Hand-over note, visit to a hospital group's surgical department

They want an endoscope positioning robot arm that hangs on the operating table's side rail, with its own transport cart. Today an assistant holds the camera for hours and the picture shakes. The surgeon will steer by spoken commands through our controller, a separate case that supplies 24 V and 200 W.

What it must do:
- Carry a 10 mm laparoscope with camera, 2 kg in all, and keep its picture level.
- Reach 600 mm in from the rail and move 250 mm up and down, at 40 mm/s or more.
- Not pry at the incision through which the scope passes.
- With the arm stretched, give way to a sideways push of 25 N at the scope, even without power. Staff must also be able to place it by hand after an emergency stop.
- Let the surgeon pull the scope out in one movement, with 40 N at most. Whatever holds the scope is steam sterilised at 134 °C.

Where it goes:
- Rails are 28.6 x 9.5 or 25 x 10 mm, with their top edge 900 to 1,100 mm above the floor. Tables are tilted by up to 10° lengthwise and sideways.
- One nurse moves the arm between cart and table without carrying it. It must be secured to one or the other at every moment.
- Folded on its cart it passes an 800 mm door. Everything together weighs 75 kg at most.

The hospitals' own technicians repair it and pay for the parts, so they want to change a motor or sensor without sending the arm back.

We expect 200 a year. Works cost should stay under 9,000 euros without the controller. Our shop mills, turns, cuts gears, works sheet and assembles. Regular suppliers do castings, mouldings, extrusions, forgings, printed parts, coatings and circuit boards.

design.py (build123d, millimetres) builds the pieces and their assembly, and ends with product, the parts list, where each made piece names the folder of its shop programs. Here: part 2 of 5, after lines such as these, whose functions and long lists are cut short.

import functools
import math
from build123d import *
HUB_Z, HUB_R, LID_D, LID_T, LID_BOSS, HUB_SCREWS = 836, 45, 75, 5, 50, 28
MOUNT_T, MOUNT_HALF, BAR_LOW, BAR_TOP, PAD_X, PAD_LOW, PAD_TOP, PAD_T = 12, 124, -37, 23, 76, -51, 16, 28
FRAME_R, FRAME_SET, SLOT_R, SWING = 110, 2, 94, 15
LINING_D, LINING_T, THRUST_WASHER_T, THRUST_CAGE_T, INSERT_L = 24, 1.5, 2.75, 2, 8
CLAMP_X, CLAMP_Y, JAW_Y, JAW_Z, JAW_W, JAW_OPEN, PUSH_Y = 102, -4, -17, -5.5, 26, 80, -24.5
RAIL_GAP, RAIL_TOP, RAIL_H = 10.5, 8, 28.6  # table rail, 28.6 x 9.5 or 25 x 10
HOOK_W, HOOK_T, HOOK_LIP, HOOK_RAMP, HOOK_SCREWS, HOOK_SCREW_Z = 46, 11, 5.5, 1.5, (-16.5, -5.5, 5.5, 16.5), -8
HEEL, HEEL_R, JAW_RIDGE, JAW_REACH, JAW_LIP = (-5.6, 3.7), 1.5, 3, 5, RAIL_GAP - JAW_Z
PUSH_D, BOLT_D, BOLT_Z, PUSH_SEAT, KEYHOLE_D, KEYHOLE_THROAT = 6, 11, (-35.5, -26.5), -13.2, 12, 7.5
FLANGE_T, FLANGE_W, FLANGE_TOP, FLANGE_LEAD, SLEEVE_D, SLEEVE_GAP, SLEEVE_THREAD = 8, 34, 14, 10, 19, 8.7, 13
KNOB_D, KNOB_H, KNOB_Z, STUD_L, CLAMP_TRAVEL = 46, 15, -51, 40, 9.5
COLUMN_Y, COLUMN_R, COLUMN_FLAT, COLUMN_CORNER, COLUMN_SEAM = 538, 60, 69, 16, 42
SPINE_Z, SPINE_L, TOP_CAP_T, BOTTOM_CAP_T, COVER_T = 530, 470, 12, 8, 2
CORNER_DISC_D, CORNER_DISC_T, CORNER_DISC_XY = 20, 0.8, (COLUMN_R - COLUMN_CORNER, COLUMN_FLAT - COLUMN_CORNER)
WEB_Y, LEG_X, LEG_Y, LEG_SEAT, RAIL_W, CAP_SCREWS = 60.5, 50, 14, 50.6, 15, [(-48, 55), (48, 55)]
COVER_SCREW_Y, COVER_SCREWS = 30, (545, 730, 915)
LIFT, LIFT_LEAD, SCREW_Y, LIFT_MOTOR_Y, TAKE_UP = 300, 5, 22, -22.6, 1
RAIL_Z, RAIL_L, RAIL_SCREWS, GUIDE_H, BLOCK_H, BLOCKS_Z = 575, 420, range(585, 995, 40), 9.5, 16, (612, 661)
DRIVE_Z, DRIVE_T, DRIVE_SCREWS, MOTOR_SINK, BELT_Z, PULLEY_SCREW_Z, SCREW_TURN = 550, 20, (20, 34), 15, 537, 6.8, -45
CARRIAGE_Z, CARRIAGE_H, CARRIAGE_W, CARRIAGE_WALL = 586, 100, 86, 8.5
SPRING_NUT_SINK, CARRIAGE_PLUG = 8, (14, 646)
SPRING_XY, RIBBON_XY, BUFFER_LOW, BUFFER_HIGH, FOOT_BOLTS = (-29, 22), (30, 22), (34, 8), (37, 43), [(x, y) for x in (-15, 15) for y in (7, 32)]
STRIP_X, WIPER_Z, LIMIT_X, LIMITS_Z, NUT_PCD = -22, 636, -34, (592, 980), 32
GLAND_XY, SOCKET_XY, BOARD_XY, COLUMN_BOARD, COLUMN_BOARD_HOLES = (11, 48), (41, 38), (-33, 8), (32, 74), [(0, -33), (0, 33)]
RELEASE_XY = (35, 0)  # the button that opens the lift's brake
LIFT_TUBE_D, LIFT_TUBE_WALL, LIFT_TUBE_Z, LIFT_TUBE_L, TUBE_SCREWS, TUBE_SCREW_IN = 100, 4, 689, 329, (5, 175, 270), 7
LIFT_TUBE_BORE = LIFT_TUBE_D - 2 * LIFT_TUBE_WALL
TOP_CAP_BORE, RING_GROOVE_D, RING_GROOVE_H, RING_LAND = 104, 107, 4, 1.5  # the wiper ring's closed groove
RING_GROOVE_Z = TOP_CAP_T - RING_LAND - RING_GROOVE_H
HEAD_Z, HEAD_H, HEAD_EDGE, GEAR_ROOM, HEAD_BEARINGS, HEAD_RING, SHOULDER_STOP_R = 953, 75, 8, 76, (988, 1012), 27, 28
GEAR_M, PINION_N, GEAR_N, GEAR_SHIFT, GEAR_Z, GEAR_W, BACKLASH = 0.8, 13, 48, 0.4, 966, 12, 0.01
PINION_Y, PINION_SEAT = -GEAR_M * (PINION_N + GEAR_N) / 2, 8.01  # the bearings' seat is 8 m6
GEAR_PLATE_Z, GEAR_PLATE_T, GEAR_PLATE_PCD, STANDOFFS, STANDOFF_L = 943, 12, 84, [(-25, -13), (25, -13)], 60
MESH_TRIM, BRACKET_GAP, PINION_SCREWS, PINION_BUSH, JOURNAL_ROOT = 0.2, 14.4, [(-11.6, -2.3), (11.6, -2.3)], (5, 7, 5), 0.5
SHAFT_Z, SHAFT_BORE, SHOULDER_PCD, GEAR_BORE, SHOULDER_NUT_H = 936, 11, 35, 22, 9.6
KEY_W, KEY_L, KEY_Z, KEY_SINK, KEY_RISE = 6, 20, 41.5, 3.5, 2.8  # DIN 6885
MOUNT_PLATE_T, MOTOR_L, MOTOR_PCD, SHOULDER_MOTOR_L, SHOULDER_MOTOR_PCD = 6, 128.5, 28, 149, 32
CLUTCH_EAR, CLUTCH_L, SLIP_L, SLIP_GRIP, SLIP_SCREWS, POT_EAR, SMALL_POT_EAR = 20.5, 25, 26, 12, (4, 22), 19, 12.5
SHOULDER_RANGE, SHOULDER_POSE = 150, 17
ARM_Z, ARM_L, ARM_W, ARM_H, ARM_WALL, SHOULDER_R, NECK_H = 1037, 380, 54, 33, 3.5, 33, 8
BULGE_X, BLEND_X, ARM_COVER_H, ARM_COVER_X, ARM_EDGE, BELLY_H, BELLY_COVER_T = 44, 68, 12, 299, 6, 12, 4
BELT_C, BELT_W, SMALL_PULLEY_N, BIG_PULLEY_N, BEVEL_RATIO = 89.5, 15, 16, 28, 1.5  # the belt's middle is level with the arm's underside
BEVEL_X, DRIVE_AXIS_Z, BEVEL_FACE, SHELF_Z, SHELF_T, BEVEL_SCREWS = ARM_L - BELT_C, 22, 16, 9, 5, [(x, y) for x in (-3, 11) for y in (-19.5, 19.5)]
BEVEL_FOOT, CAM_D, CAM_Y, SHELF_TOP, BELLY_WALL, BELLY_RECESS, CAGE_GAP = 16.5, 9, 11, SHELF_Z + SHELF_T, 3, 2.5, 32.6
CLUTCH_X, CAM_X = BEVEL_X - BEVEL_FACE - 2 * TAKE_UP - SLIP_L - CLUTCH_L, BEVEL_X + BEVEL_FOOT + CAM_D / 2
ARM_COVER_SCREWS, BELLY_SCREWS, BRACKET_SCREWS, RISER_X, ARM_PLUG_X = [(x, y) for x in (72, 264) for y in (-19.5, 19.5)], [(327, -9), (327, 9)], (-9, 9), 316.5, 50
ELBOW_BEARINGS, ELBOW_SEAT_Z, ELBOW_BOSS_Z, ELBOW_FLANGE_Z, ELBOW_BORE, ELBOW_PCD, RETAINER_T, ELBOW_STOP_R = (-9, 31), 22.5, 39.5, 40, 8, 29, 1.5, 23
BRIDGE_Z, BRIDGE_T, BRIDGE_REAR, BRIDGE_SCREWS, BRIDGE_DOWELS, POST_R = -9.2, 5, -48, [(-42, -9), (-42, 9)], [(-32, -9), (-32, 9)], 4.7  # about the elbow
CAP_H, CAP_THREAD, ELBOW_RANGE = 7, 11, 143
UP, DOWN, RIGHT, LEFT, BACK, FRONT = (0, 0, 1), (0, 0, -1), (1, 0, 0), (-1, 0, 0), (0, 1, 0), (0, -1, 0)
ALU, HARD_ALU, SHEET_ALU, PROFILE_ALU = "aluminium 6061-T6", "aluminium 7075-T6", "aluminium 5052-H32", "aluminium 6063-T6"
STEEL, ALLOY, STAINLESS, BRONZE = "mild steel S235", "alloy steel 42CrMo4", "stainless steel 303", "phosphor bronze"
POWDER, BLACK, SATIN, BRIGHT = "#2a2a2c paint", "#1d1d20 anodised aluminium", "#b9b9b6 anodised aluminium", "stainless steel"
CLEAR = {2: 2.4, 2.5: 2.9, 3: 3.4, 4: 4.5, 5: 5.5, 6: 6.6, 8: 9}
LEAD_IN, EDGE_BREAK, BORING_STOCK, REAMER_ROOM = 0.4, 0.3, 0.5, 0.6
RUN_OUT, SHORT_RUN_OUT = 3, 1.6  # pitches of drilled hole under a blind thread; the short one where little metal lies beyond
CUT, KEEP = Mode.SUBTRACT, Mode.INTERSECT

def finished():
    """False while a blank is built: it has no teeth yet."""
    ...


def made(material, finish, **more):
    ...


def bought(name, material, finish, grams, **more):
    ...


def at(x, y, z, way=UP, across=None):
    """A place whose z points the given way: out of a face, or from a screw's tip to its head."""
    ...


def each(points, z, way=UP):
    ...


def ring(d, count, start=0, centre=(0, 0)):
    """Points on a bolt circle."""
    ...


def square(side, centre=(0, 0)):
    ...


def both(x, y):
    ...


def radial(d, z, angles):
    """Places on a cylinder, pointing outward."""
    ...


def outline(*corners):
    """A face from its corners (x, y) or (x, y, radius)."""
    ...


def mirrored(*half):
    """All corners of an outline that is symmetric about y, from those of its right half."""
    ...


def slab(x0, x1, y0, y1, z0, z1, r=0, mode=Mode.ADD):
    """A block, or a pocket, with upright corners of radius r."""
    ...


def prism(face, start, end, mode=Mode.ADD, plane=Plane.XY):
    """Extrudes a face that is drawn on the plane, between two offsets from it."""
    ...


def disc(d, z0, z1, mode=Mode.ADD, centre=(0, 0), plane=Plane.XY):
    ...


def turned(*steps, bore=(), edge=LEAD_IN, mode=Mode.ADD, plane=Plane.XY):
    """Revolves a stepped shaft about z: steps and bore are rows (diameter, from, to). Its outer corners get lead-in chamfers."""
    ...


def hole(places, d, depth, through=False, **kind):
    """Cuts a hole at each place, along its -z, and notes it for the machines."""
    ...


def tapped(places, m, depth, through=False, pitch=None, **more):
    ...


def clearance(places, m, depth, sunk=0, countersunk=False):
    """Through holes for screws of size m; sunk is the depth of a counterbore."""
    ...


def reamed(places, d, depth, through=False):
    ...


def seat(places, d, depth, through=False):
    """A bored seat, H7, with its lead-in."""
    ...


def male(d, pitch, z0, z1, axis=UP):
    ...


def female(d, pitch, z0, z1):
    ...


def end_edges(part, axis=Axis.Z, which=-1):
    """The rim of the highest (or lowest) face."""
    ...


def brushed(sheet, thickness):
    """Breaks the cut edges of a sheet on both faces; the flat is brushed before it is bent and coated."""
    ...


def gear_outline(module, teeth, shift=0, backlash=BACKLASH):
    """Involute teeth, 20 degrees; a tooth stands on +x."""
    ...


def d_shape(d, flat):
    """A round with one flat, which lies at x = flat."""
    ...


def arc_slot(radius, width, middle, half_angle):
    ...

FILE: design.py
@made(ALU, SATIN)
def make_mount_plate():
    with BuildSketch() as frame:
        add(outline(*mirrored((59, BAR_TOP - 5), (33, FRAME_R))))
        Circle(FRAME_R, mode=KEEP)
        add(outline(*mirrored((PAD_X, BAR_LOW), (PAD_X, PAD_LOW), (MOUNT_HALF, PAD_LOW), (MOUNT_HALF, PAD_TOP), (PAD_X - 3, PAD_TOP, 4.5), (PAD_X - 7, BAR_TOP))))
        Circle(HUB_R)
        fillet(frame.vertices().filter_by(lambda v: abs(v.Y - PAD_TOP) > 0.1 and abs(abs(v.X) - PAD_X + 7) > 0.1), 4.5)
    with BuildSketch() as window:
        add(outline(*mirrored((42, 20), (26, 90))))
        Circle(SLOT_R - 12, mode=KEEP)
        Circle(HUB_R, mode=CUT)
        add(outline(*mirrored((50, 0), (50, 28))), mode=CUT)
        fillet(window.vertices().filter_by(lambda v: v.Y > 40), 4)
    with BuildSketch() as above_bar:
        add(outline(*mirrored((PAD_X, BAR_TOP), (PAD_X, FRAME_R + 5))))
        Circle(HUB_R, mode=CUT)
        fillet(above_bar.vertices().filter_by(lambda v: v.Y < BAR_TOP + 1 and abs(v.X) < HUB_R), 3.2)
    with BuildPart() as plate:
        prism(frame.sketch, -PAD_T, 0)
        slab(-PAD_X, PAD_X, PAD_LOW, FRAME_R, -PAD_T, -MOUNT_T, mode=CUT)
        slab(-PAD_X, PAD_X, SLOT_R - 18, FRAME_R, -MOUNT_T, LINING_T - MOUNT_T, mode=CUT)  # room for the swing lock's lining
        prism(above_bar.sketch, -FRAME_SET, 0, CUT)
        prism(Face(window.face().outer_wire().offset_2d(-3.2).offset_2d(3.2)), -MOUNT_T, 0, CUT)
        prism(arc_slot(SLOT_R, 8.1, 90, SWING), -MOUNT_T, 0, CUT)
        disc(LID_D + 1, -LID_T - 0.6, 0, CUT)
        seat([at(0, 0, -LID_T - 0.6)], LID_BOSS, MOUNT_T - LID_T - 0.6, True)
        for side in (-1, 1):
            x = side * CLAMP_X
            slab(side * 69.5 - 6, side * 69.5 + 6, -28, -6, -MOUNT_T, 0, 2.6, CUT)
            slab(x - JAW_W / 2 - 0.8, x + JAW_W / 2 + 0.8, BAR_LOW - 3, JAW_Y + 4.8, -MOUNT_T, 0, 2.6, CUT)
            for dx in (1 - JAW_W / 2, JAW_W / 2 - 1):
                disc(5.4, -MOUNT_T, 0, CUT, (x + dx, JAW_Y + 3))  # corner relief for the jaw's hub
            slab(*sorted((x, side * MOUNT_HALF)), BAR_LOW - 3, BAR_LOW + 8, -5, 0, mode=CUT)  # notch behind the finger tab
            hole([at(x, CLAMP_Y, 0)], 12, PAD_T, True)
            tapped([at(x, CLAMP_Y, -PAD_T, DOWN)], 16, SLEEVE_THREAD + 2, pitch=1.5)
            hole([at(x, PUSH_Y, -PAD_T, DOWN)], BOLT_D + 0.1, PAD_T + PUSH_SEAT)
            hole([at(x, PUSH_Y, -PAD_T, DOWN)], PUSH_D + 0.1, PAD_T - MOUNT_T, True)
            reamed([at(side * MOUNT_HALF, JAW_Y, JAW_Z, (side, 0, 0))], 4.98, MOUNT_HALF - 75.5, True)
            tapped([at(x + dx, PAD_TOP, HOOK_SCREW_Z, BACK) for dx in HOOK_SCREWS], 5, 10.5)
    return plate.part


@made(ALU, SATIN)
def make_rail_hook():
    """It lies on the pad at y = 0, and reaches over the table's rail. Between its lip and the open jaw the rail has 6 mm to spare, and 7.5 at the ramp."""
    with BuildPart() as hook:
        throat = RAIL_TOP - PAD_TOP
        lip = throat - HOOK_LIP
        side = outline((0, -22), (HOOK_T, -22, 2), (HOOK_T, 22, 2), (lip + HOOK_RAMP, 22, 1), (lip, RAIL_GAP + 3), (lip, RAIL_GAP + 1), (lip + 1, RAIL_GAP), (throat, RAIL_GAP), (throat, 0.1), (0, 0.1))
        prism(side, -HOOK_W / 2, HOOK_W / 2, plane=Plane.YZ)
        clearance([at(x, HOOK_T, HOOK_SCREW_Z, BACK) for x in HOOK_SCREWS], 5, HOOK_T, sunk=5)
    return hook.part


def jaw(side):
    """About its pin, shut: the push pin bears on the heel, the lip's ridge on the back of the rail, and the finger tab points to the given side. Open, it lies on its back in the pad."""
    hub, blend, back, half, relief = 4.4, 3.05, JAW_LIP + 6, JAW_W / 2, JAW_LIP + 1.5
    throat, lean = RAIL_TOP - RAIL_H - 0.8 - JAW_Y, math.radians(90 - JAW_OPEN)
    root = (HEEL[0] - HEEL_R * math.cos(lean), HEEL[1] - HEEL_R * math.sin(lean))
    span, far, near = math.hypot(*HEEL), hub + blend, HEEL_R + blend
    hollow = ring(2 * far, 1, math.degrees(math.atan2(HEEL[1], HEEL[0]) + math.acos((span**2 + far**2 - near**2) / (2 * span * far))))[0]  # the blend between hub and heel
    with BuildSketch() as section:
        add(outline((0, 0), (0, hub), (throat, hub, blend), (throat, relief, blend), (0, relief, blend), (JAW_RIDGE, JAW_LIP - 0.1, 1.5), (JAW_REACH, JAW_LIP + 0.5, 0.8), (JAW_REACH, back, 1),
                    (root[0] - (back - root[1]) * math.tan(lean), back, 6), root, HEEL, hollow))  # round inside corners
        with Locations(hollow):
            Circle(blend, mode=CUT)
        Circle(hub)
        with Locations(HEEL):
            Circle(HEEL_R)
    with BuildPart() as part:
        prism(section.sketch, -half, half, plane=Plane.YZ)
        prism(outline((-2, back - 4, 1), (JAW_REACH, back - 4, 1), (JAW_REACH, back, 1), (-2, back, 1)), *sorted((side * half, side * 27)), plane=Plane.YZ)
        reamed([at(side * -half, 0, 0, (-side, 0, 0))], 5.1, JAW_W, True)
    return part.part


@made("stainless steel 420", BRIGHT)
def make_right_jaw():
    return jaw(1)


@made("stainless steel 420", BRIGHT)
def make_left_jaw():
    return jaw(-1)


PUSH_END = round(JAW_Z + Vector(*HEEL).rotate(Axis.Z, JAW_OPEN).Y - HEEL_R, 2)
PUSH_SPRING_L = PUSH_SEAT - BOLT_Z[1]


@made("stainless steel 420", BRIGHT)
def make_push_pin():
    """The knob pushes its neck, and its stem shuts the jaw. Its bolt locks the arm to the cart, and leaves the flange only when the jaw is behind the rail."""
    with BuildPart() as pin:
        turned((PUSH_D - 0.1, KNOB_Z, BOLT_Z[0]), (BOLT_D - 0.05, *BOLT_Z), (PUSH_D - 0.1, BOLT_Z[1], PUSH_END), edge=0)
        chamfer(pin.edges().filter_by(GeomType.CIRCLE).group_by(SortBy.RADIUS)[-1].sort_by(Axis.Z)[0], 0.8)
        fillet(pin.edges().filter_by(GeomType.CIRCLE).group_by(SortBy.RADIUS)[0].sort_by(Axis.Z)[1:-1], 0.5)
        fillet(end_edges(pin) + end_edges(pin, which=0), 2.4)
    return pin.part


@made("stainless steel 304", BRIGHT)
def make_push_spring():
    with BuildPart() as spring:
        turned((10.5, 0, PUSH_SPRING_L), bore=[(9.4, 0, PUSH_SPRING_L)], edge=0)
    return spring.part


SLEEVE_HEAD, SLEEVE_NOSE = -SLEEVE_GAP - 3.8, KNOB_Z + STUD_L + PAD_T


@made(STAINLESS, BRIGHT, threads=[male(16, 1.5, 2.5, SLEEVE_THREAD)])
def make_cart_sleeve():
    """z = 0 seats on the pad's back. Its coned head leads the cart's flange in, and its nose stops the tip screw, so that the knob can't come off."""
    with BuildPart() as sleeve:
        turned((26, SLEEVE_HEAD, -SLEEVE_GAP), (SLEEVE_D, -SLEEVE_GAP, 0), (13.8, 0, 2.5), (16, 2.5, SLEEVE_THREAD), (13.8, SLEEVE_THREAD, SLEEVE_NOSE), edge=0)
        chamfer(sleeve.edges().filter_by(GeomType.CIRCLE).group_by(SortBy.RADIUS)[-1].sort_by(Axis.Z)[-1], 1.5)
        chamfer(end_edges(sleeve, which=0), LEAD_IN)
        chamfer(sleeve.edges().filter_by(GeomType.CIRCLE).filter_by(lambda e: abs(e.radius - 8) < 0.01).sort_by(Axis.Z)[-1], 1)
        tapped([at(0, 0, SLEEVE_NOSE)], 10, SLEEVE_NOSE - SLEEVE_HEAD, True)
    return sleeve.part


STUD_RELIEF = 3


@made("stainless steel 420", "blackened steel", threads=[male(10, 1.5, -STUD_RELIEF, -STUD_L)])
def make_clamp_knob():
    """2 N m on it presses the rail against hook and jaw with 1 kN, through the screw in its stud's end."""
    with BuildPart() as knob:
        knob_blank()
        with PolarLocations(KNOB_D / 2 + 2.5, 18):
            Cylinder(3.1, 2 * KNOB_H + 2, mode=CUT)
        tapped([at(0, 0, -STUD_L, DOWN)], 5, 12)
        hole([at(0, 0, KNOB_H)], 8, 1.5)
    return knob.part


def knob_blank():
    stud = (0, -STUD_L), (4.2, -STUD_L), (5, 0.8 - STUD_L), (5, -STUD_RELIEF), (4, -STUD_RELIEF), (4, 0)
    revolve(Plane.XZ * outline(*stud, (KNOB_D / 2, 0), (KNOB_D / 2, KNOB_H, 4), (0, KNOB_H)), Axis.Z)


@bought("truss head screw M5 x 10, cross recess, hardened stainless", "stainless steel 420", BRIGHT, 3, threads=[male(5, 0.8, 0, -10)])
def make_tip_screw():
    with BuildPart() as screw:
        revolve(Plane.XZ * outline((0, -10), (2.5, -10), (2.5, 0), (5.75, 0), (5.75, 1.2, 0.8), (3, 3.1, 3), (0, 3.1)), Axis.Z)
        for x, y in ((2.2, 0.5), (0.5, 2.2)):
            slab(-x, x, -y, y, 1, 3.1, mode=CUT)
    return screw.part


@made(ALU, SATIN)
def make_hub_lid():
    with BuildPart() as lid:
        turned((LID_BOSS - 0.06, -MOUNT_T, -LID_T), (LID_D, -LID_T, 0))
        clearance(each(square(HUB_SCREWS), 0), 6, MOUNT_T, sunk=6.5)
    return lid.part


@bought("flat indexing clamping lever 60 with steel hub and stud M8 x 25", "PA6", "#2a2a2c plastic", 45, threads=[male(8, 1.25, 0, -25)])
def make_swing_lever():
    """On its needle bearing, 4 N m on it clamps with 4.8 kN; the lining then holds 180 N m of swing, or 90 when wet. The arm asks 31 upright, and 40 at the slot's end."""
    with BuildPart() as lever:
        revolve(Plane.XZ * outline((0, 0), (10, 0), (10, 16, 2), (0, 16)), Axis.Z)
        prism(outline(*mirrored((7, 0), (5.5, 60, 5))), 5, 14)
        turned((8, -25, 1))
    return lever.part


SWING_BEARING = "needle thrust bearing AXK 0821 with two washers LS 0821, 8 x 21 x 7.5"


@bought(SWING_BEARING, "bearing steel", "bright steel", 8)
def make_swing_race():
    with BuildPart() as race:
        turned((21, 0, THRUST_WASHER_T), (20, THRUST_WASHER_T, THRUST_WASHER_T + THRUST_CAGE_T), bore=[(8.1, 0, THRUST_WASHER_T + THRUST_CAGE_T)], edge=0.3)
    return race.part


@bought(SWING_BEARING, "bearing steel", "bright steel", 6)
def make_swing_washer():
    with BuildPart() as race:
        turned((21, 0, THRUST_WASHER_T), bore=[(8.1, 0, THRUST_WASHER_T)], edge=0.3)
    return race.part


@bought("friction washer 9 x 24 x 1.5, moulded brake lining, friction 0.4", "phenolic laminate", "#4a4038 plastic", 1.2)
def make_swing_lining():
    with BuildPart() as lining:
        turned((LINING_D, 0, LINING_T), bore=[(9, 0, LINING_T)], edge=0)
    return lining.part


@bought("threaded steel insert M8 in M12 x 1.25, 8 long", "stainless steel 303", BRIGHT, 4, threads=[male(12, 1.25, 0, -INSERT_L), female(8, 1.25, 0, -INSERT_L)])
def make_swing_insert():
    with BuildPart() as insert:
        turned((12, -INSERT_L, 0), bore=[(8, -INSERT_L, 0)], edge=0)
    return insert.part


# ================================================================ column
def column_outline():
    with BuildSketch() as sketch:
        Circle(COLUMN_R)
        add(outline(*mirrored((COLUMN_R, 0), (COLUMN_R, COLUMN_FLAT, COLUMN_CORNER))))
    return sketch.sketch


def spine_section():
    lap = COLUMN_R - COVER_T
    return outline(*mirrored((COLUMN_R, COLUMN_FLAT, COLUMN_CORNER), (COLUMN_R, COLUMN_SEAM), (lap, COLUMN_SEAM), (lap, LEG_Y), (LEG_X, LEG_Y), (LEG_X, 46), (41, 50), (41, WEB_Y), (10.5, WEB_Y), (10.5, WEB_Y - 1)))


LIMIT_SCREWS, DRIVE_BACK = [(LIMIT_X, z + dz) for z in LIMITS_Z for dz in (-9, 9)], 43


@made(PROFILE_ALU, BLACK)
def make_column_spine():
    """The rail's groove and the drive plate's seats are milled in one set-up, which puts rail and ball screw in line."""
    web, lap = COLUMN_FLAT - WEB_Y, COLUMN_R - COVER_T
    with BuildPart() as spine:
        prism(spine_section(), 0, SPINE_L)
        slab(-RAIL_W / 2 - 0.03, RAIL_W / 2 + 0.03, LEG_Y, WEB_Y, 0, SPINE_L, mode=CUT)
        prism(outline(*mirrored((LEG_SEAT, -10), (LEG_SEAT, DRIVE_Z + DRIVE_T - SPINE_Z + 7, 6.2))), -DRIVE_BACK - 1, 0, CUT, Plane.XZ)
        tapped(each(CAP_SCREWS, SPINE_L) + each(CAP_SCREWS, 0, DOWN), 5, 13)
        tapped([at(x, WEB_Y, z - SPINE_Z, FRONT) for x, z in [(0, z) for z in RAIL_SCREWS] + LIMIT_SCREWS], 3, 5.9, run_out=SHORT_RUN_OUT)
        tapped([at(x, COLUMN_FLAT, z - SPINE_Z, BACK) for x, z in square(HUB_SCREWS, (0, HUB_Z))], 6, web, True)
        tapped([at(0, COLUMN_FLAT, HUB_Z + SLOT_R - SPINE_Z, BACK)], 12, web, True, 1.25)
        for side in (-1, 1):
            tapped([at(side * lap, COVER_SCREW_Y, z - SPINE_Z, (side, 0, 0)) for z in COVER_SCREWS], 3, lap - LEG_X, True)
            clearance([at(side * lap, y, DRIVE_Z + DRIVE_T / 2 - SPINE_Z, (side, 0, 0)) for y in DRIVE_SCREWS], 4, lap - LEG_SEAT, sunk=4.3)
    return spine.part


@made(SHEET_ALU, BLACK)
def make_column_cover():
    with BuildPart() as cover:
        for r, mode in ((COLUMN_R, Mode.ADD), (COLUMN_R - COVER_T, CUT)):
            with BuildSketch() as section:
                Circle(r)
                add(outline(*mirrored((r, 0), (r, COLUMN_R))))
                add(outline(*mirrored((COLUMN_R, COLUMN_SEAM - 0.6), (COLUMN_R, COLUMN_R))), mode=CUT)
            prism(section.sketch, 0.3, SPINE_L - 0.3, mode)
        brushed(cover, COVER_T)
        clearance([at(side * COLUMN_R, COVER_SCREW_Y, z - SPINE_Z, (side, 0, 0)) for side in (-1, 1) for z in COVER_SCREWS], 3, COVER_T + 0.1)
    return cover.part


@made(ALU, BLACK)
def make_top_cap():
    with BuildPart() as cap:
        prism(column_outline(), 0, TOP_CAP_T)
        fillet(end_edges(cap), 4)
        disc(TOP_CAP_BORE, 0, TOP_CAP_T, CUT)
        disc(RING_GROOVE_D, RING_GROOVE_Z, RING_GROOVE_Z + RING_GROOVE_H, CUT)
        disc(CORNER_DISC_D + 0.2, TOP_CAP_T - CORNER_DISC_T, TOP_CAP_T, CUT, CORNER_DISC_XY)
        clearance(each(CAP_SCREWS, TOP_CAP_T), 5, TOP_CAP_T, sunk=7)
        tapped(each(both(*BUFFER_HIGH), 0, DOWN), 3, 4)
    return cap.part


@bought("self-adhesive cover disc 20 x 0.8", "PC", "#55555c plastic", 0.3)
def make_corner_disc():
    """It lies flush in one corner of the top cap, over the screw."""
    with BuildPart() as cover:
        disc(CORNER_DISC_D, -CORNER_DISC_T, 0)
    return cover.part


@made(ALU, BLACK)
def make_bottom_cap():
    with BuildPart() as cap:
        prism(column_outline(), -BOTTOM_CAP_T, 0)
        fillet(end_edges(cap, which=0), 4)
        clearance(each(CAP_SCREWS, -BOTTOM_CAP_T, DOWN), 5, BOTTOM_CAP_T, sunk=5)
        tapped(each([GLAND_XY, SOCKET_XY], 0), 20, BOTTOM_CAP_T, True, 1.5)
        disc(14, -3, 0, CUT, RELEASE_XY)
        tapped([at(*RELEASE_XY, -BOTTOM_CAP_T, DOWN)], 12, BOTTOM_CAP_T - 3, True, 0.75)
        tapped([at(BOARD_XY[0] + x, BOARD_XY[1] + y, 0) for x, y in COLUMN_BOARD_HOLES], 3, 4.5)
    return cap.part


SCREW_KEEPERS = ring(32.4, 2, 0, (0, SCREW_Y))
LIFT_MOTOR_SCREWS = ring(MOTOR_PCD, 4, 45, (0, LIFT_MOTOR_Y))


def take_up_slots(points, turn=0):
    """Slots for M3 screws, in which a belt is tensioned."""
    with BuildSketch() as slots:
        with Locations(*points):
            SlotCenterToCenter(2 * TAKE_UP, CLEAR[3], turn)
    return slots.sketch


@made(ALU, "aluminium")
def make_drive_plate():
    """It finds its place on the ball screw, with the carriage down, before its screws are tightened. The motor slides in slots to tension the belt."""
    half = LEG_SEAT - 0.05
    with BuildPart() as plate:
        prism(outline(*mirrored((24, -49, 15), (half, 2, 10), (half, DRIVE_BACK, 3))), 0, DRIVE_T)
        disc(40.5 + 2 * TAKE_UP, DRIVE_T - MOTOR_SINK, DRIVE_T, CUT, (0, LIFT_MOTOR_Y))
        disc(16.5 + 2 * TAKE_UP, 0, DRIVE_T, CUT, (0, LIFT_MOTOR_Y))
        disc(21, 0, DRIVE_T, CUT, (0, SCREW_Y))
        seat([at(0, SCREW_Y, DRIVE_T)], 26, 16)
        prism(take_up_slots(LIFT_MOTOR_SCREWS, 90), 0, DRIVE_T - MOTOR_SINK, CUT)
        hole([at(*SPRING_XY, 0, DOWN)], CLEAR[5], DRIVE_T, True, counterbore=(13, SPRING_NUT_SINK))  # the gas spring's nut lies inside, clear of the board's plugs
        tapped(each(SCREW_KEEPERS + both(*BUFFER_LOW), DRIVE_T), 4, 9)
        tapped([at(side * half, y, DRIVE_T / 2, (side, 0, 0)) for side in (-1, 1) for y in DRIVE_SCREWS], 4, 10.5)
    return plate.part


BLOCK_FACE = WEB_Y - BLOCK_H
BLOCK_SCREWS = [(x, z + dz) for z in BLOCKS_Z for x in (-12.5, 12.5) for dz in (-10, 10)]


@made(ALU, "aluminium")
def make_lift_carriage():
    half, foot, roof = CARRIAGE_W / 2, 12, 10
    with BuildPart() as carriage:
        slab(-half, half, 1, BLOCK_FACE, 0, CARRIAGE_H)
        prism(outline(*mirrored((half - 4, foot, 6), (half - 4, CARRIAGE_H - roof, 6))), CARRIAGE_WALL - BLOCK_FACE, 0, CUT, Plane.XZ)
        seat([at(0, SCREW_Y, 0, DOWN)], 24.05, foot, True)
        hole([at(*SPRING_XY, 0, DOWN)], 9, foot + 3, True)
        tapped(each(ring(NUT_PCD, 4, 45, (0, SCREW_Y)), 0, DOWN), 4, foot, True)
        hole(each([(0, SCREW_Y), SPRING_XY, RIBBON_XY], CARRIAGE_H), 16, roof + 3, True)
        tapped(each(FOOT_BOLTS, CARRIAGE_H), 5, roof, True)
        clearance([at(x, BLOCK_FACE - CARRIAGE_WALL, z - CARRIAGE_Z, FRONT) for x, z in BLOCK_SCREWS], 3, CARRIAGE_WALL)
        tapped([at(STRIP_X, BLOCK_FACE, WIPER_Z - CARRIAGE_Z, BACK)], 5, CARRIAGE_WALL, True)
        hole([at(RIBBON_XY[0] - 2, BLOCK_FACE, WIPER_Z - CARRIAGE_Z, BACK)], 16, CARRIAGE_WALL, True)
    return carriage.part


SPIGOT_D = LIFT_TUBE_BORE - 0.3
TUBE_FOOT_Z = CARRIAGE_Z + CARRIAGE_H


@made(ALU, "aluminium")
def make_lift_foot():
    flange, height = LIFT_TUBE_Z - TUBE_FOOT_Z, 16
    with BuildPart() as foot:
        turned((LIFT_TUBE_D, 0, flange), (SPIGOT_D, flange, height))
        hole(each([(0, SCREW_Y), SPRING_XY, RIBBON_XY], height), 16, height, True)
        hole(each(both(17, -18), height), 24, height, True)
        clearance(each(FOOT_BOLTS, height), 5, height)
        tapped(radial(SPIGOT_D, flange + TUBE_SCREW_IN, TUBE_SCREWS), 4, 8)
    return foot.part


@made(ALU, BLACK)
def make_lift_tube():
    """Its ends are faced square, so that it runs clear of the rail."""
    with BuildPart() as tube:
        turned((LIFT_TUBE_D, 0, LIFT_TUBE_L), bore=[(LIFT_TUBE_BORE, 0, LIFT_TUBE_L)], edge=0)
        for z in (TUBE_SCREW_IN, LIFT_TUBE_L - TUBE_SCREW_IN):
            clearance(radial(LIFT_TUBE_D, z, TUBE_SCREWS), 4, LIFT_TUBE_WALL + 0.2, countersunk=True)
    return tube.part


@made("FR4", "green")
def make_column_board():
    with BuildPart() as board:
        slab(-COLUMN_BOARD[0] / 2, COLUMN_BOARD[0] / 2, -COLUMN_BOARD[1] / 2, COLUMN_BOARD[1] / 2, 0, 1.6)
        hole(each(COLUMN_BOARD_HOLES, 1.6), 3.2, 1.6, True)
    return board.part


GUIDE = "miniature profile rail 15 x 9.5, 420 long"


@bought(GUIDE, "bearing steel", "ground steel", 440)
def make_lift_rail():
    with BuildPart() as rail:
        prism(outline(*mirrored((7.5, 0), (7.5, 5.5), (6.3, 7), (7.5, 8.5), (7.5, GUIDE_H))), -RAIL_L, 0, plane=Plane.XZ)
        hole([at(0, z - RAIL_Z, GUIDE_H) for z in RAIL_SCREWS], 3.5, GUIDE_H, True, counterbore=(6, 4.5))
    return rail.part


@bought("carriage for miniature profile rail 15 x 9.5, 4.61 kN", "bearing steel", "ground steel", 59)
def make_rail_block():
    with BuildPart() as block:
        section = mirrored((16, BLOCK_H), (16, 4), (7.53, 4), (7.53, 5.5), (6.34, 7), (7.53, 8.5), (7.53, GUIDE_H + 0.05))
        prism(outline(*section), -21, 21, plane=Plane.XZ)
        tapped(each([(x, y) for x in (-12.5, 12.5) for y in (-10, 10)], BLOCK_H), 3, 4.4)
    return block.part


BALL_SCREW = "ball screw and nut 12 x 5, thread 355 long"


@bought(BALL_SCREW, "bearing steel", "bright steel", 330, threads=[male(10, 1, -15, -24)])
def make_ball_screw():
    with BuildPart() as screw:
        turned((10, -24, 0), (14, 0, 2), (12, 2, 355))
        prism(d_shape(8, 3), -38.5, -24)
    return screw.part


@bought(BALL_SCREW, "bearing steel", "grey steel", 137)
def make_ball_nut():
    with BuildPart() as nut:
        turned((40, -10, 0), (24, 0, 30), bore=[(12.06, -10, 30)])
        slab(-21, 21, -15, 15, -10, 30, mode=KEEP)
        clearance(each(ring(NUT_PCD, 4, 45), -10, DOWN), 4, 10)
    return nut.part


SERVO = "DC servo motor 40 mm, 24 V 60 W, 3000 rpm, 0.19 N m, with power-off brake 0.3 N m and encoder"


@bought(SERVO, "zinc steel", "black paint", 370)
def make_lift_motor():
    with BuildPart() as motor:
        turned((40, -72, 0), (16, 0, 2), bore=[(6.06, -72, -52), (23, -52, -16), (6.06, -16, 2)], edge=0.5)
        tapped(each(ring(MOTOR_PCD, 4, 45), 0), 3, 6)
    return motor.part


@bought(SERVO, "steel C45", "bright steel", 120)
def make_lift_rotor():
    with BuildPart() as rotor:
        turned((6, -106, -51.9), (22, -51.9, -16.1), (6, -16.1, 8), edge=0)
        prism(d_shape(6, 2.5), 8, 23)
    return rotor.part


@bought(SERVO, "mild steel S235", "zinc steel", 130)
def make_lift_brake():
    with BuildPart() as brake:
        turned((38, -98, -80), (33, -80, -77), (38, -77, -72), bore=[(6.1, -98, -72)])
    return brake.part


@bought(SERVO, "PC", "black plastic", 20)
def make_lift_encoder():
    with BuildPart() as encoder:
        turned((32, -114, -98), bore=[(6.1, -107, -98)], edge=1)
        slab(-19, -12, -6, 6, -110, -103)  # plug
    return encoder.part


def pulley(teeth, pitch, width, bore, flanged, hub=0, recess=0):
    """A toothed pulley about the middle of its belt; the tips of its teeth lie under the belt's pitch line. A hub is tapped for a set screw."""
    tip = teeth * pitch / math.pi - BELTS[pitch][0] * 2
    with BuildPart() as part:
        half = width / 2 if flanged else width / 2 + 0.9
        disc(tip, -half, half)
        with PolarLocations(tip / 2 - 0.1 * pitch, teeth):
            Cylinder(0.3 * pitch, 2 * half, mode=CUT)
        for side in (-1, 1) * flanged:
            disc(tip + 4.5, *sorted((side * half, side * (half + 0.9))))
        if hub:
            disc(min(tip, 16), width / 2, width / 2 + hub)
            tapped([at(min(tip, 16) / 2, 0, PULLEY_SCREW_Z, RIGHT)], 3, min(tip, 16) / 2 - 2.3, True)
        if recess:
            disc(25, -half, recess - half, CUT)
        prism(bore, -width, width + hub, CUT)
    return part.part


BELTS = {2: (0.25, 0.38), 5: (0.57, 1.17)}  # by pitch: land inside the pitch line, back outside it


def belt(teeth_1, teeth_2, centres, pitch, width):
    """A toothed belt round two pulleys on the x axis, drawn by its land and back."""
    with BuildPart() as part:
        for out, mode in ((BELTS[pitch][1], Mode.ADD), (-BELTS[pitch][0], CUT)):
            r1, r2 = (n * pitch / (2 * math.pi) + out for n in (teeth_1, teeth_2))
            lean = math.asin((r1 - r2) / centres)
            a, b = (r1 * math.sin(lean), r1 * math.cos(lean)), (centres + r2 * math.sin(lean), r2 * math.cos(lean))
            with BuildSketch() as loop:
                with BuildLine():
                    Line(a, b)
                    ThreePointArc(b, (centres + r2, 0), (b[0], -b[1]))
                    Line((b[0], -b[1]), (a[0], -a[1]))
                    ThreePointArc((a[0], -a[1]), (-r1, 0), a)
                make_face()
            prism(loop.sketch, -width / 2, width / 2, mode)
    return part.part


@bought("timing pulley GT2, 20 teeth, 6 mm belt, bore 6 with flat, tapped M3", "aluminium", "aluminium", 6)
def make_motor_pulley():
    return pulley(20, 2, 7, d_shape(6.02, 2.51), True, 6.5)


SLIP_PULLEY = "timing pulley GT2, 40 teeth, 6 mm belt, no flanges, on a friction slip hub adjustable up to 0.14 N m, bore 8 with flat, tapped M3"


@bought(SLIP_PULLEY, "aluminium", "aluminium", 6)
def make_screw_pulley():
    with BuildPart() as ring_gear:
        add(pulley(40, 2, 7, outline(*square(1)), False))
        turned((21.4, -4.4, -2), (12.04, -2, 2), (21.4, 2, 4.4), edge=0, mode=CUT)
    return ring_gear.part


@bought(SLIP_PULLEY, "steel C45", "blackened steel", 18)
def make_slip_hub():
    """Disc springs and linings grip the pulley. It is set on the finished arm, and slips at 160 N of thrust at most; the controller sees encoder and sensor strip part, and stops the lift."""
    with BuildPart() as hub:
        turned((16, -5.5, -4.4), (21, -4.4, -2), (12, -2, 2), (21, 2, 4.4), (16, 4.4, 9), edge=0)
        prism(d_shape(8.02, 3.01), -6, 9, CUT)
        tapped([at(8, 0, PULLEY_SCREW_Z, RIGHT)], 3, 5.7, True)
    return hub.part


@bought("timing belt GT2, 6 wide, endless, 150 long, 75 teeth", "rubber", "black rubber", 2)
def make_lift_belt():
    return belt(20, 40, SCREW_Y - LIFT_MOTOR_Y, 2, 6)


GAS_SPRING = "gas spring 6/15, stroke 310, 80 N"
GAS_L = GEAR_PLATE_Z - DRIVE_Z - DRIVE_T


@bought(GAS_SPRING, "steel", "black paint", 190, threads=[male(5, 0.8, GAS_L, GAS_L + 7)])
def make_balance_cylinder():
    with BuildPart() as cylinder:
        turned((15, 34, GAS_L), (5, GAS_L, GAS_L + 7), bore=[(6.06, 34, 44), (12.06, 44, GAS_L - 8)])
    return cylinder.part


GAS_STUD = DRIVE_T - SPRING_NUT_SINK + 7


@bought(GAS_SPRING, "steel", "chrome", 85, threads=[male(5, 0.8, -4, -GAS_STUD)])
def make_balance_rod():
    with BuildPart() as rod:
        turned((5, -GAS_STUD, 0), (8, 0, 4), (6, 4, 354), (12, 354, 362))
    return rod.part


@bought("membrane potentiometer strip 10k, travel 310", "PET", "grey plastic", 4)
def make_lift_sensor():
    with BuildPart() as strip:
        slab(-4, 4, -15, LIFT + 15, 0, 0.6)
    return strip.part


@bought("spring wiper for membrane potentiometer, M5", "acetal (POM)", "white plastic", 2, threads=[male(5, 0.8, 0, -7)])
def make_sensor_wiper():
    with BuildPart() as wiper:
        turned((5, -7, 0), (8, 0, 3), (4, 3, BLOCK_H - 0.58))  # its sprung tip is pressed in
    return wiper.part


@bought("inductive limit switch 24 V, flat, range 2 mm on all metals", "PBT-GF30", "#d07818 plastic", 6)
def make_limit_switch():
    with BuildPart() as switch:
        slab(-5, 5, -13, 13, 0, 4, 1)
        slab(-5, 5, -5, 5, 4, BLOCK_H - 1, 1)
        clearance(each([(0, -9), (0, 9)], 4), 3, 4)
    return switch.part


@bought("wiper ring 100 x 107 x 4, NBR", "rubber", "black rubber", 5)
def make_wiper_ring():
    """Its body lies in the top cap's groove, and its lip ends flush with the cap."""
    tube, groove, top = LIFT_TUBE_D / 2, RING_GROOVE_D / 2 + 0.15, RING_GROOVE_H + RING_LAND
    with BuildPart() as wiper:
        section = outline((tube + 1, 0), (groove, 0), (groove, RING_GROOVE_H), (tube + 1.8, RING_GROOVE_H), (tube + 0.8, top), (tube - 0.3, top), (tube + 1, 2.5))
        revolve(Plane.XZ * section, Axis.Z)
    return wiper.part


@bought("cable gland M20 with bend relief, for cable 7 to 11", "PA6", "black plastic", 18, threads=[male(20, 1.5, 0, -8)])
def make_cable_gland():
    with BuildPart() as gland:
        revolve(Plane.XZ * outline((5, -8), (10, -8), (10, 0), (12.5, 0), (12.5, 5), (10, 6), (10, 16), (7, 50), (5, 50)), Axis.Z)
    return gland.part

@bought("circular panel socket M20, 8 poles", "nickel brass", "nickel", 24, threads=[male(20, 1.5, 0, -8)])
def make_hand_control_socket():
    with BuildPart() as socket:
        turned((20, -8, 0), (26, 0, 3), (22, 3, 12), (25, 12, 18), bore=[(16, 6, 18)])
    return socket.part


@bought("circular plug, 37 poles", "nickel brass", "nickel", 90)
def make_arm_plug():
    with BuildPart() as plug:
        turned((18, 0, 22), (30, 22, 70), bore=[(24, 58, 70)], edge=1)
    return plug.part


# ================================================================ shoulder
HEAD_KEEPERS = ring(2 * HEAD_RING, 3, 30)
HEAD_RECESS = HEAD_BEARINGS[1] + 12 - HEAD_Z
PINION_BUSH_Z, PLATE_DOWEL = GEAR_Z + GEAR_W + 1, ring(GEAR_PLATE_PCD, 1, -20)


@made(ALU, BLACK)
def make_shoulder_head():
    shoulder, floor = LIFT_TUBE_Z + LIFT_TUBE_L - HEAD_Z, HEAD_BEARINGS[0] - HEAD_Z
    with BuildPart() as head:
        turned((SPIGOT_D, 0, shoulder), (LIFT_TUBE_D + 1, shoulder, HEAD_H), bore=[(GEAR_ROOM, 0, floor - 3), (42, floor - 3, floor), (47, floor, HEAD_H)])
        revolve(Plane.XZ * outline((0, -1), (LIFT_TUBE_D / 2, -1), (LIFT_TUBE_D / 2, HEAD_H, HEAD_EDGE), (0, HEAD_H)), Axis.Z, mode=KEEP)
        for centre in HEAD_KEEPERS:
            disc(12.4, HEAD_RECESS, HEAD_H, CUT, centre)
        tapped(each(HEAD_KEEPERS, HEAD_RECESS), 4, 9)
        reamed([at(0, SHOULDER_STOP_R, HEAD_H)], 5.98, 19)
        reamed(each(PLATE_DOWEL, 0, DOWN), 2.98, 6)
        tapped(each(ring(GEAR_PLATE_PCD, 4), 0, DOWN), 4, 11)
        tapped(radial(SPIGOT_D, shoulder - TUBE_SCREW_IN, TUBE_SCREWS), 4, 8)
    return head.part


SHOULDER_FLANGE = ARM_Z - SHAFT_Z
GEAR_SEAT, BEARING_SEAT = GEAR_Z - SHAFT_Z, HEAD_BEARINGS[0] - SHAFT_Z
SHOULDER_THREAD = GEAR_SEAT - SHOULDER_NUT_H - 0.9, GEAR_SEAT - 1


def keyway(width, length, middle, floor):
    """A round-ended keyway in a shaft along z, open toward +x."""
    prism(outline(*mirrored(*[(width / 2, middle + end * length / 2, width / 2 - 0.01) for end in (-1, 1)])), floor, floor + width, CUT, Plane.YZ)


@made(ALLOY, "bright steel", threads=[male(20, 1, *SHOULDER_THREAD)])
def make_shoulder_shaft():
    top, seat_z = SHOULDER_FLANGE, GEAR_SEAT + 0.5
    with BuildPart() as shaft:
        turned((17, 0, SHOULDER_THREAD[0]), (20, *SHOULDER_THREAD), (18.5, SHOULDER_THREAD[1], seat_z), (GEAR_BORE - 0.02, seat_z, BEARING_SEAT + 0.5), (25.01, BEARING_SEAT + 0.5, BEARING_SEAT + 36),
               (29, BEARING_SEAT + 36, top - 6), (42, top - 6, top), (19.96, top, top + 3), bore=[(SHAFT_BORE, 0, top + 3)])
        keyway(KEY_W, KEY_L, KEY_Z, GEAR_BORE / 2 - KEY_SINK)
        tapped(each(ring(SHOULDER_PCD, 6), top), 4, 6, True)
    return shaft.part


@made(ALU, "aluminium")
def make_shoulder_spacer():
    with BuildPart() as spacer:
        turned((46.9, 0, 12), bore=[(42, 0, 12)])
    return spacer.part


GEAR_TIP, PINION_TIP = GEAR_M * (GEAR_N + 2 - 2 * GEAR_SHIFT), GEAR_M * (PINION_N + 2 + 2 * GEAR_SHIFT)
GEAR_L, KEYWAY_TO = HEAD_BEARINGS[0] - GEAR_Z, GEAR_BORE / 2 + KEY_RISE


def gear_blank():
    turned((GEAR_TIP, 0, GEAR_W), (35, GEAR_W, GEAR_L - 2), (31.5, GEAR_L - 2, GEAR_L), bore=[(GEAR_BORE, 0, GEAR_L)], edge=0.3)


@made(ALLOY, "blackened steel")
def make_shoulder_gear():
    """Keyed, bonded, and clamped by the lock nut. The key's flank bears 43 MPa when the coupling slips."""
    with BuildPart() as gear:
        gear_blank()
        if finished():
            prism(gear_outline(GEAR_M, GEAR_N, -GEAR_SHIFT), 0, GEAR_L, KEEP)
            slab(0, KEYWAY_TO, -KEY_W / 2, KEY_W / 2, 0, GEAR_L, mode=CUT)
    return gear.part


PINION_Z = GEAR_PLATE_Z + GEAR_PLATE_T
PINION_FACE, PINION_END = (GEAR_Z - PINION_Z - 0.5, GEAR_Z - PINION_Z + GEAR_W + 0.5), PINION_BUSH_Z + PINION_BUSH[2] - PINION_Z
PINION_FOOT = CLUTCH_L + SLIP_L - SLIP_GRIP - STANDOFF_L - GEAR_PLATE_T


@made(ALLOY, "bright steel")
def make_shoulder_pinion():
    with BuildPart() as pinion:
        turned((7.99, PINION_FOOT, -10.2), (PINION_SEAT, -10.2, 0), (9, 0, PINION_FACE[0]), (PINION_TIP, *PINION_FACE), (PINION_BUSH[0] - 0.01, PINION_FACE[1], PINION_END), edge=0.3)
        fillet(pinion.edges().filter_by(GeomType.CIRCLE).filter_by_position(Axis.Z, PINION_FACE[1], PINION_FACE[1] + 0.1).sort_by(SortBy.RADIUS)[0], JOURNAL_ROOT)
        if finished():
            prism(gear_outline(GEAR_M, PINION_N, GEAR_SHIFT), PINION_FOOT, PINION_END, KEEP)
        slab(3, 5, -4, 4, PINION_FOOT, PINION_FOOT + SLIP_GRIP + 1, mode=CUT)
    return pinion.part


@made(ALU, "aluminium")
def make_pinion_bracket():
    """It bridges the pinion, finds its place on the upper journal, and keeps the lower bearings in."""
    with BuildPart() as bracket:
        slab(-16, 16, -9, 4.4, 0, PINION_END, 3)
        slab(-BRACKET_GAP / 2, BRACKET_GAP / 2, -10, 5, 0, PINION_END - PINION_BUSH[2], mode=CUT)
        reamed([at(0, 0, PINION_END)], PINION_BUSH[1], PINION_BUSH[2], True)
        clearance(each(PINION_SCREWS, PINION_END), 4, PINION_END, sunk=4.2)
    return bracket.part


@made(ALU, "aluminium")
def make_gear_plate():
    """It carries the whole drive, and swings about its dowel until the mesh has 0.02 of backlash at its tightest; then its screws are tightened."""
    flange = HEAD_Z - GEAR_PLATE_Z
    with BuildPart() as plate:
        turned((SPIGOT_D - 0.7, 0, flange), (GEAR_ROOM - 2 * MESH_TRIM, flange, GEAR_PLATE_T), bore=[(18, 0, GEAR_PLATE_T)])
        seat([at(0, PINION_Y, GEAR_PLATE_T)], 16, 10)
        hole([at(0, PINION_Y, 2)], 13, 2, True)
        clearance(each(ring(GEAR_PLATE_PCD, 4), 0, DOWN), 4, flange)
        reamed(each(PLATE_DOWEL, 0, DOWN), 3.02, flange, True)
        tapped(each(STANDOFFS + [SPRING_XY], GEAR_PLATE_T), 5, GEAR_PLATE_T, True)
        tapped(each([(x, PINION_Y + y) for x, y in PINION_SCREWS], GEAR_PLATE_T), 4, GEAR_PLATE_T, True)
        tapped(each(both(POT_EAR, 0), GEAR_PLATE_T), 3, GEAR_PLATE_T, True)
    return plate.part


def motor_seat(turn, boss, pcd, m):
    """The holes of a plate between gear motor and clutch; z = 0 is the clutch's side."""
    seat([at(0, 0, 0)], boss + 0.1, MOUNT_PLATE_T, True)
    clearance(each(ring(pcd, 4, 45 + turn), 0), m, MOUNT_PLATE_T, countersunk=True)
    tapped(each(ring(2 * CLUTCH_EAR, 2, turn), 0), 3, MOUNT_PLATE_T, True)


@made(ALU, "aluminium")
def make_shoulder_motor_plate():
    with BuildPart() as plate:
        prism(outline(*mirrored((15, -18, 6), (26, -4, 6), (32, 18, 5))), -MOUNT_PLATE_T, 0)
        motor_seat(0, 25, SHOULDER_MOTOR_PCD, 4)
        clearance([at(x, y - PINION_Y, -MOUNT_PLATE_T, DOWN) for x, y in STANDOFFS], 5, MOUNT_PLATE_T)
    return plate.part


GEAR_MOTOR = "DC servo with 100 to 1 gearhead, 36 mm, 24 V, 60 rpm, 3 N m, power-off brake 0.1 N m on the motor's shaft, encoder"


@bought(GEAR_MOTOR, "steel and zinc", "grey zinc steel", 469)
def make_gear_motor():
    """Encoder, brake, motor and gearhead in a row. It drives the elbow."""
    with BuildPart() as motor:
        turned((31, -MOTOR_L, -114.5), (33, -114.5, -96.5), (35.4, -96.5, -39.5), (36, -39.5, 0), (22, 0, 2.5), bore=[(12.1, -14.1, -7.9), (8.06, -7.9, 2.5)])
        slab(-7, 7, -3, 3, -MOTOR_L - 5, -MOTOR_L, 1)  # keyed socket
        tapped(each(ring(MOTOR_PCD, 4, 45), 0), 3, 7)
    return motor.part


@bought(GEAR_MOTOR, "steel C45", "bright steel", 11)
def make_gear_motor_shaft():
    with BuildPart() as shaft:
        turned((12, -14, -8), (8, -8, 5), edge=0)
        prism(d_shape(8, 3), 5, 20)
    return shaft.part


SHOULDER_MOTOR = "DC servo with 100 to 1 gearhead, 42 mm, 24 V, 60 rpm, 5 N m, power-off brake 0.1 N m on the motor's shaft, encoder"


@bought(SHOULDER_MOTOR, "steel and zinc", "grey zinc steel", 740)
def make_shoulder_motor():
    with BuildPart() as motor:
        turned((31, -SHOULDER_MOTOR_L, -135), (33, -135, -117), (41.8, -117, -50), (42, -50, 0), (25, 0, 2.5), bore=[(12.1, -14.1, -7.9), (8.06, -7.9, 2.5)])
        slab(-7, 7, -3, 3, -SHOULDER_MOTOR_L - 5, -SHOULDER_MOTOR_L, 1)  # keyed socket
        tapped(each(ring(SHOULDER_MOTOR_PCD, 4, 45), 0), 4, 8)
    return motor.part


@bought(SHOULDER_MOTOR, "steel C45", "bright steel", 12)
def make_shoulder_motor_shaft():
    with BuildPart() as shaft:
        turned((12, -14, -8), (8, -8, 6), edge=0)
        prism(d_shape(8, 3), 6, 22)
    return shaft.part


CLUTCH = "spring-engaged tooth clutch 34 mm, 24 V 6 W to release, 5 N m, bore and stub 8 with flats"


@bought(CLUTCH, "mild steel S235", "zinc steel", 75)
def make_clutch_coil():
    with BuildPart() as coil:
        with BuildSketch():
            SlotCenterToCenter(2 * CLUTCH_EAR, 7)
        extrude(amount=3)
        disc(34, 0, 16)
        slab(-3, 3, 16, 20, 7, 14)  # keyed socket
        turned((16.1, 0, 3), (14.1, 3, 16), edge=0, mode=CUT)
        clearance(each(both(CLUTCH_EAR, 0), 3), 3, 3)
    return coil.part


@bought(CLUTCH, "steel C45", "bright steel", 70)
def make_clutch_rotor():
    """It is bonded on the gearhead's shaft, so that the flat has no play."""
    # Its two halves part while the coil is fed, and the joint then turns by hand; drawn engaged as one piece
    with BuildPart() as rotor:
        turned((16, 0.5, 2.9), (14, 2.9, 16.1), (34, 16.1, 20), (31, 20, 21), (34, 21, CLUTCH_L - 0.5), edge=0)
        prism(d_shape(8.04, 3.02), 0, 17, CUT)
        prism(d_shape(8, 3), CLUTCH_L - 0.5, CLUTCH_L + SLIP_GRIP)
    return rotor.part


SLIP = "friction slip coupling 28 x 26 with disc springs, adjustable 1 to 8 N m, bores 8 with flat, tapped M4"


def slip_half(screw_z, *steps):
    with BuildPart() as half:
        turned(*steps, edge=0.3)
        prism(d_shape(8.02, 3.01), 0, SLIP_L, CUT)
        tapped([at(10, 0, screw_z, RIGHT)], 4, 7.2, True)
    return half.part


@bought(SLIP, "steel C45", "blackened steel", 35)
def make_slip_coupling_input():
    """Set to 4.5 N m at the shoulder and 2.8 at the elbow, under what gearhead, clutch and bevel box are rated for.

    The joints then give at 16.6 and 7.3 N m, with or without power: a push of 21 or 17 N at the scope swings the arm aside."""
    return slip_half(SLIP_SCREWS[0], (20, 0, 8), (28, 8, 10), (25, 10, SLIP_L / 2))


@bought(SLIP, "steel C45", "bright steel", 38)
def make_slip_coupling_output():
    return slip_half(SLIP_SCREWS[1], (28, SLIP_L / 2, 18), (20, 18, SLIP_L))


POT, POT_SOCKET = "endless hollow-shaft potentiometer 30 mm, 5k over 340 degrees, bore 17, with keyed side socket", (0, 19, 3)


@bought(POT, "PBT-GF30", "#20408a plastic", 7)
def make_joint_pot():
    with BuildPart() as case:
        with BuildSketch():
            SlotCenterToCenter(2 * POT_EAR, 7)
        extrude(amount=2)
        disc(30, 0, 6)
        slab(-3.5, 3.5, 13, POT_SOCKET[1], 0.5, 5.5)  # its plug goes in from the side
        turned((21.1, 0, 1.9), (25.1, 1.9, 4.1), (21.1, 4.1, 6), edge=0, mode=CUT)
        clearance(each(both(POT_EAR, 0), 2), 3, 2)
    return case.part


@bought(POT, "PBT-GF30", "white plastic", 2)
def make_joint_pot_rotor():
    with BuildPart() as rotor:
        turned((21, 0.3, 2), (25, 2, 4), (21, 4, 5.7), bore=[(17.05, 0.3, 5.7)], edge=0)
    return rotor.part


SMALL_POT = "endless hollow-shaft potentiometer 20 mm, 5k over 340 degrees, bore 10"


@bought(SMALL_POT, "PBT-GF30", "#20408a plastic", 3)
def make_small_pot():
    with BuildPart() as case:
        slab(0, SMALL_POT_EAR + 2.5, -2.5, 2.5, 0, 1.5, 2)
        disc(20, 0, 4.4)
        turned((16, 0, 0.4), (13.1, 0.4, 1.4), (16.1, 1.4, 3.1), (13.1, 3.1, 4.4), edge=0, mode=CUT)
        clearance([at(SMALL_POT_EAR, 0, 1.5)], 2, 1.5)
    return case.part


@bought(SMALL_POT, "PBT-GF30", "white plastic", 1)
def make_small_pot_rotor():
    with BuildPart() as rotor:
        turned((11.9, 0, 0.4), (13, 0.4, 1.5), (16, 1.5, 3), (13, 3, 4.5), bore=[(10.08, 0, 4.5)], edge=0)
    return rotor.part


# ================================================================ upper arm
def arm_outline(end, inset=0):
    """Wide round the shoulder, then slim, with a round end about x = end."""
    r, half = SHOULDER_R - inset, ARM_W / 2 - inset
    side = [(0, r), (BULGE_X + 5, r, 30), (BLEND_X - 5, half, 30), (end, half)]
    with BuildSketch() as sketch:
        add(outline(*side, *[(c[0], -c[1], *c[2:]) for c in reversed(side)]))
        Circle(r)
        with Locations((end, 0)):
            Circle(half)
    return sketch.sketch


def arm_room(end=ARM_COVER_X):
    """The hollow of arm and cover, with the bosses of their screws."""
    with BuildSketch() as room:
        add(arm_outline(end, ARM_WALL))
        for x, y in ARM_COVER_SCREWS:
            with Locations((x, y * 1.3)):
                SlotCenterToCenter(abs(y) * 0.6, 8, 90, mode=CUT)
    return Face(room.face().outer_wire().offset_2d(-4.2).offset_2d(4.2))


def motor_room():
    return outline((86, -22.5, 4.2), (CLUTCH_X + 14, -22.5, 4.2), (CLUTCH_X + 28, -11, 4.2), (CLUTCH_X + 28, 11, 4.2), (CLUTCH_X + 14, 22.5, 4.2), (86, 22.5, 4.2))


def belly_outline(inset=0):
    with BuildSketch() as sketch:
        with Locations((ARM_L - BELT_C / 2, 0)):
            SlotCenterToCenter(BELT_C, ARM_W - 2 * inset)
        if inset:
            with Locations(*BELLY_SCREWS):
                Circle(3.7, mode=CUT)
    return sketch.sketch


@made(ALU, BLACK)
def make_upper_arm():
    elbow = Pos(ARM_L, 0)
    with BuildSketch() as posts:  # inside the belt's loop
        for (x, y), (dowel_x, _) in zip(BELLY_SCREWS, BRIDGE_DOWELS):
            with Locations(((x + ARM_L + dowel_x) / 2, y)):
                SlotCenterToCenter(ARM_L + dowel_x - x, 2 * POST_R)
    with BuildPart() as arm:
        prism(arm_outline(ARM_L), 0, ARM_H)
        fillet(end_edges(arm, which=0), ARM_EDGE)
        disc(2 * SHOULDER_R, -NECK_H, ARM_EDGE)
        disc(36, ARM_H, ELBOW_BOSS_Z, centre=(ARM_L, 0))  # it lifts the upper bearing into the elbow block
        prism(belly_outline(), -BELLY_H, ARM_EDGE)
        prism(arm_room(), SHELF_TOP, ARM_H, CUT)
        prism(arm_room(CLUTCH_X + 14), SHELF_Z, SHELF_TOP, CUT)
        disc(46, 6, SHELF_Z, CUT)
        prism(motor_room(), 3, SHELF_Z, CUT)
        slab(74, 90, -10, 10, 5.5, SHELF_Z, 4.2, CUT)  # the motor slides back 10 with its clutch, to leave the slip coupling
        slab(CLUTCH_X + 18, BEVEL_X + 15.5, -14.5, 14.5, 7, SHELF_TOP, 4.2, CUT)  # for slip coupling and bevel box
        prism(belly_outline(BELLY_WALL), -BELLY_H, SHELF_Z, CUT)
        prism(posts.sketch, BRIDGE_Z, SHELF_Z)
        disc(46, SHELF_Z, ELBOW_SEAT_Z, CUT, (ARM_L, 0))
        slab(ARM_L - 45, ARM_L, -4.2, 4.2, SHELF_Z, ELBOW_SEAT_Z, 4.1, CUT)  # room for the potentiometer's plug
        disc(26, 0, ELBOW_BOSS_Z, CUT, (ARM_L, 0))
        disc(43, -NECK_H, 0, CUT)
        prism(arc_slot(SHOULDER_STOP_R, 6.4, 0, SHOULDER_RANGE), -NECK_H, -3, CUT)
        prism(elbow * arc_slot(ELBOW_STOP_R, 5.4, 0, ELBOW_RANGE), ARM_H - 3.5, ARM_H, CUT)
        seat([at(0, 0, 0, DOWN)], 20, 6, True)
        seat([at(ARM_L, 0, ELBOW_SEAT_Z, DOWN)], 30, ELBOW_BEARINGS[1] + 7 - ELBOW_SEAT_Z)
        clearance(each(ring(SHOULDER_PCD, 6), 6), 4, 6)
        clearance(each(ARM_COVER_SCREWS, 0, DOWN), 3, ARM_H, sunk=3.5)
        clearance([at(CLUTCH_X - MOUNT_PLATE_T / 2, y, 0, DOWN) for y in BRACKET_SCREWS], 3, 3, countersunk=True)
        hole([at(RISER_X, 0, SHELF_Z, DOWN)], 9, SHELF_T, True)
        hole([at(BEVEL_X + x, y, SHELF_TOP) for x, y in BEVEL_SCREWS], CLEAR[3] + 2 * TAKE_UP, SHELF_T, True)
        tapped(each([(CAM_X, -CAM_Y), (CAM_X, CAM_Y)], SHELF_TOP), 4, SHELF_T, True)
        tapped(each(ring(2 * POT_EAR, 2, 90, (ARM_L, 0)), ELBOW_SEAT_Z, DOWN), 3, 5.4, run_out=SHORT_RUN_OUT)
        tapped(each(BELLY_SCREWS, -BELLY_H, DOWN), 3, 8)
        tapped([elbow * spot for spot in each(BRIDGE_SCREWS, BRIDGE_Z, DOWN)], 4, 9)
        reamed([elbow * spot for spot in each(BRIDGE_DOWELS, BRIDGE_Z, DOWN)], 3.98, 7.5)
    return arm.part
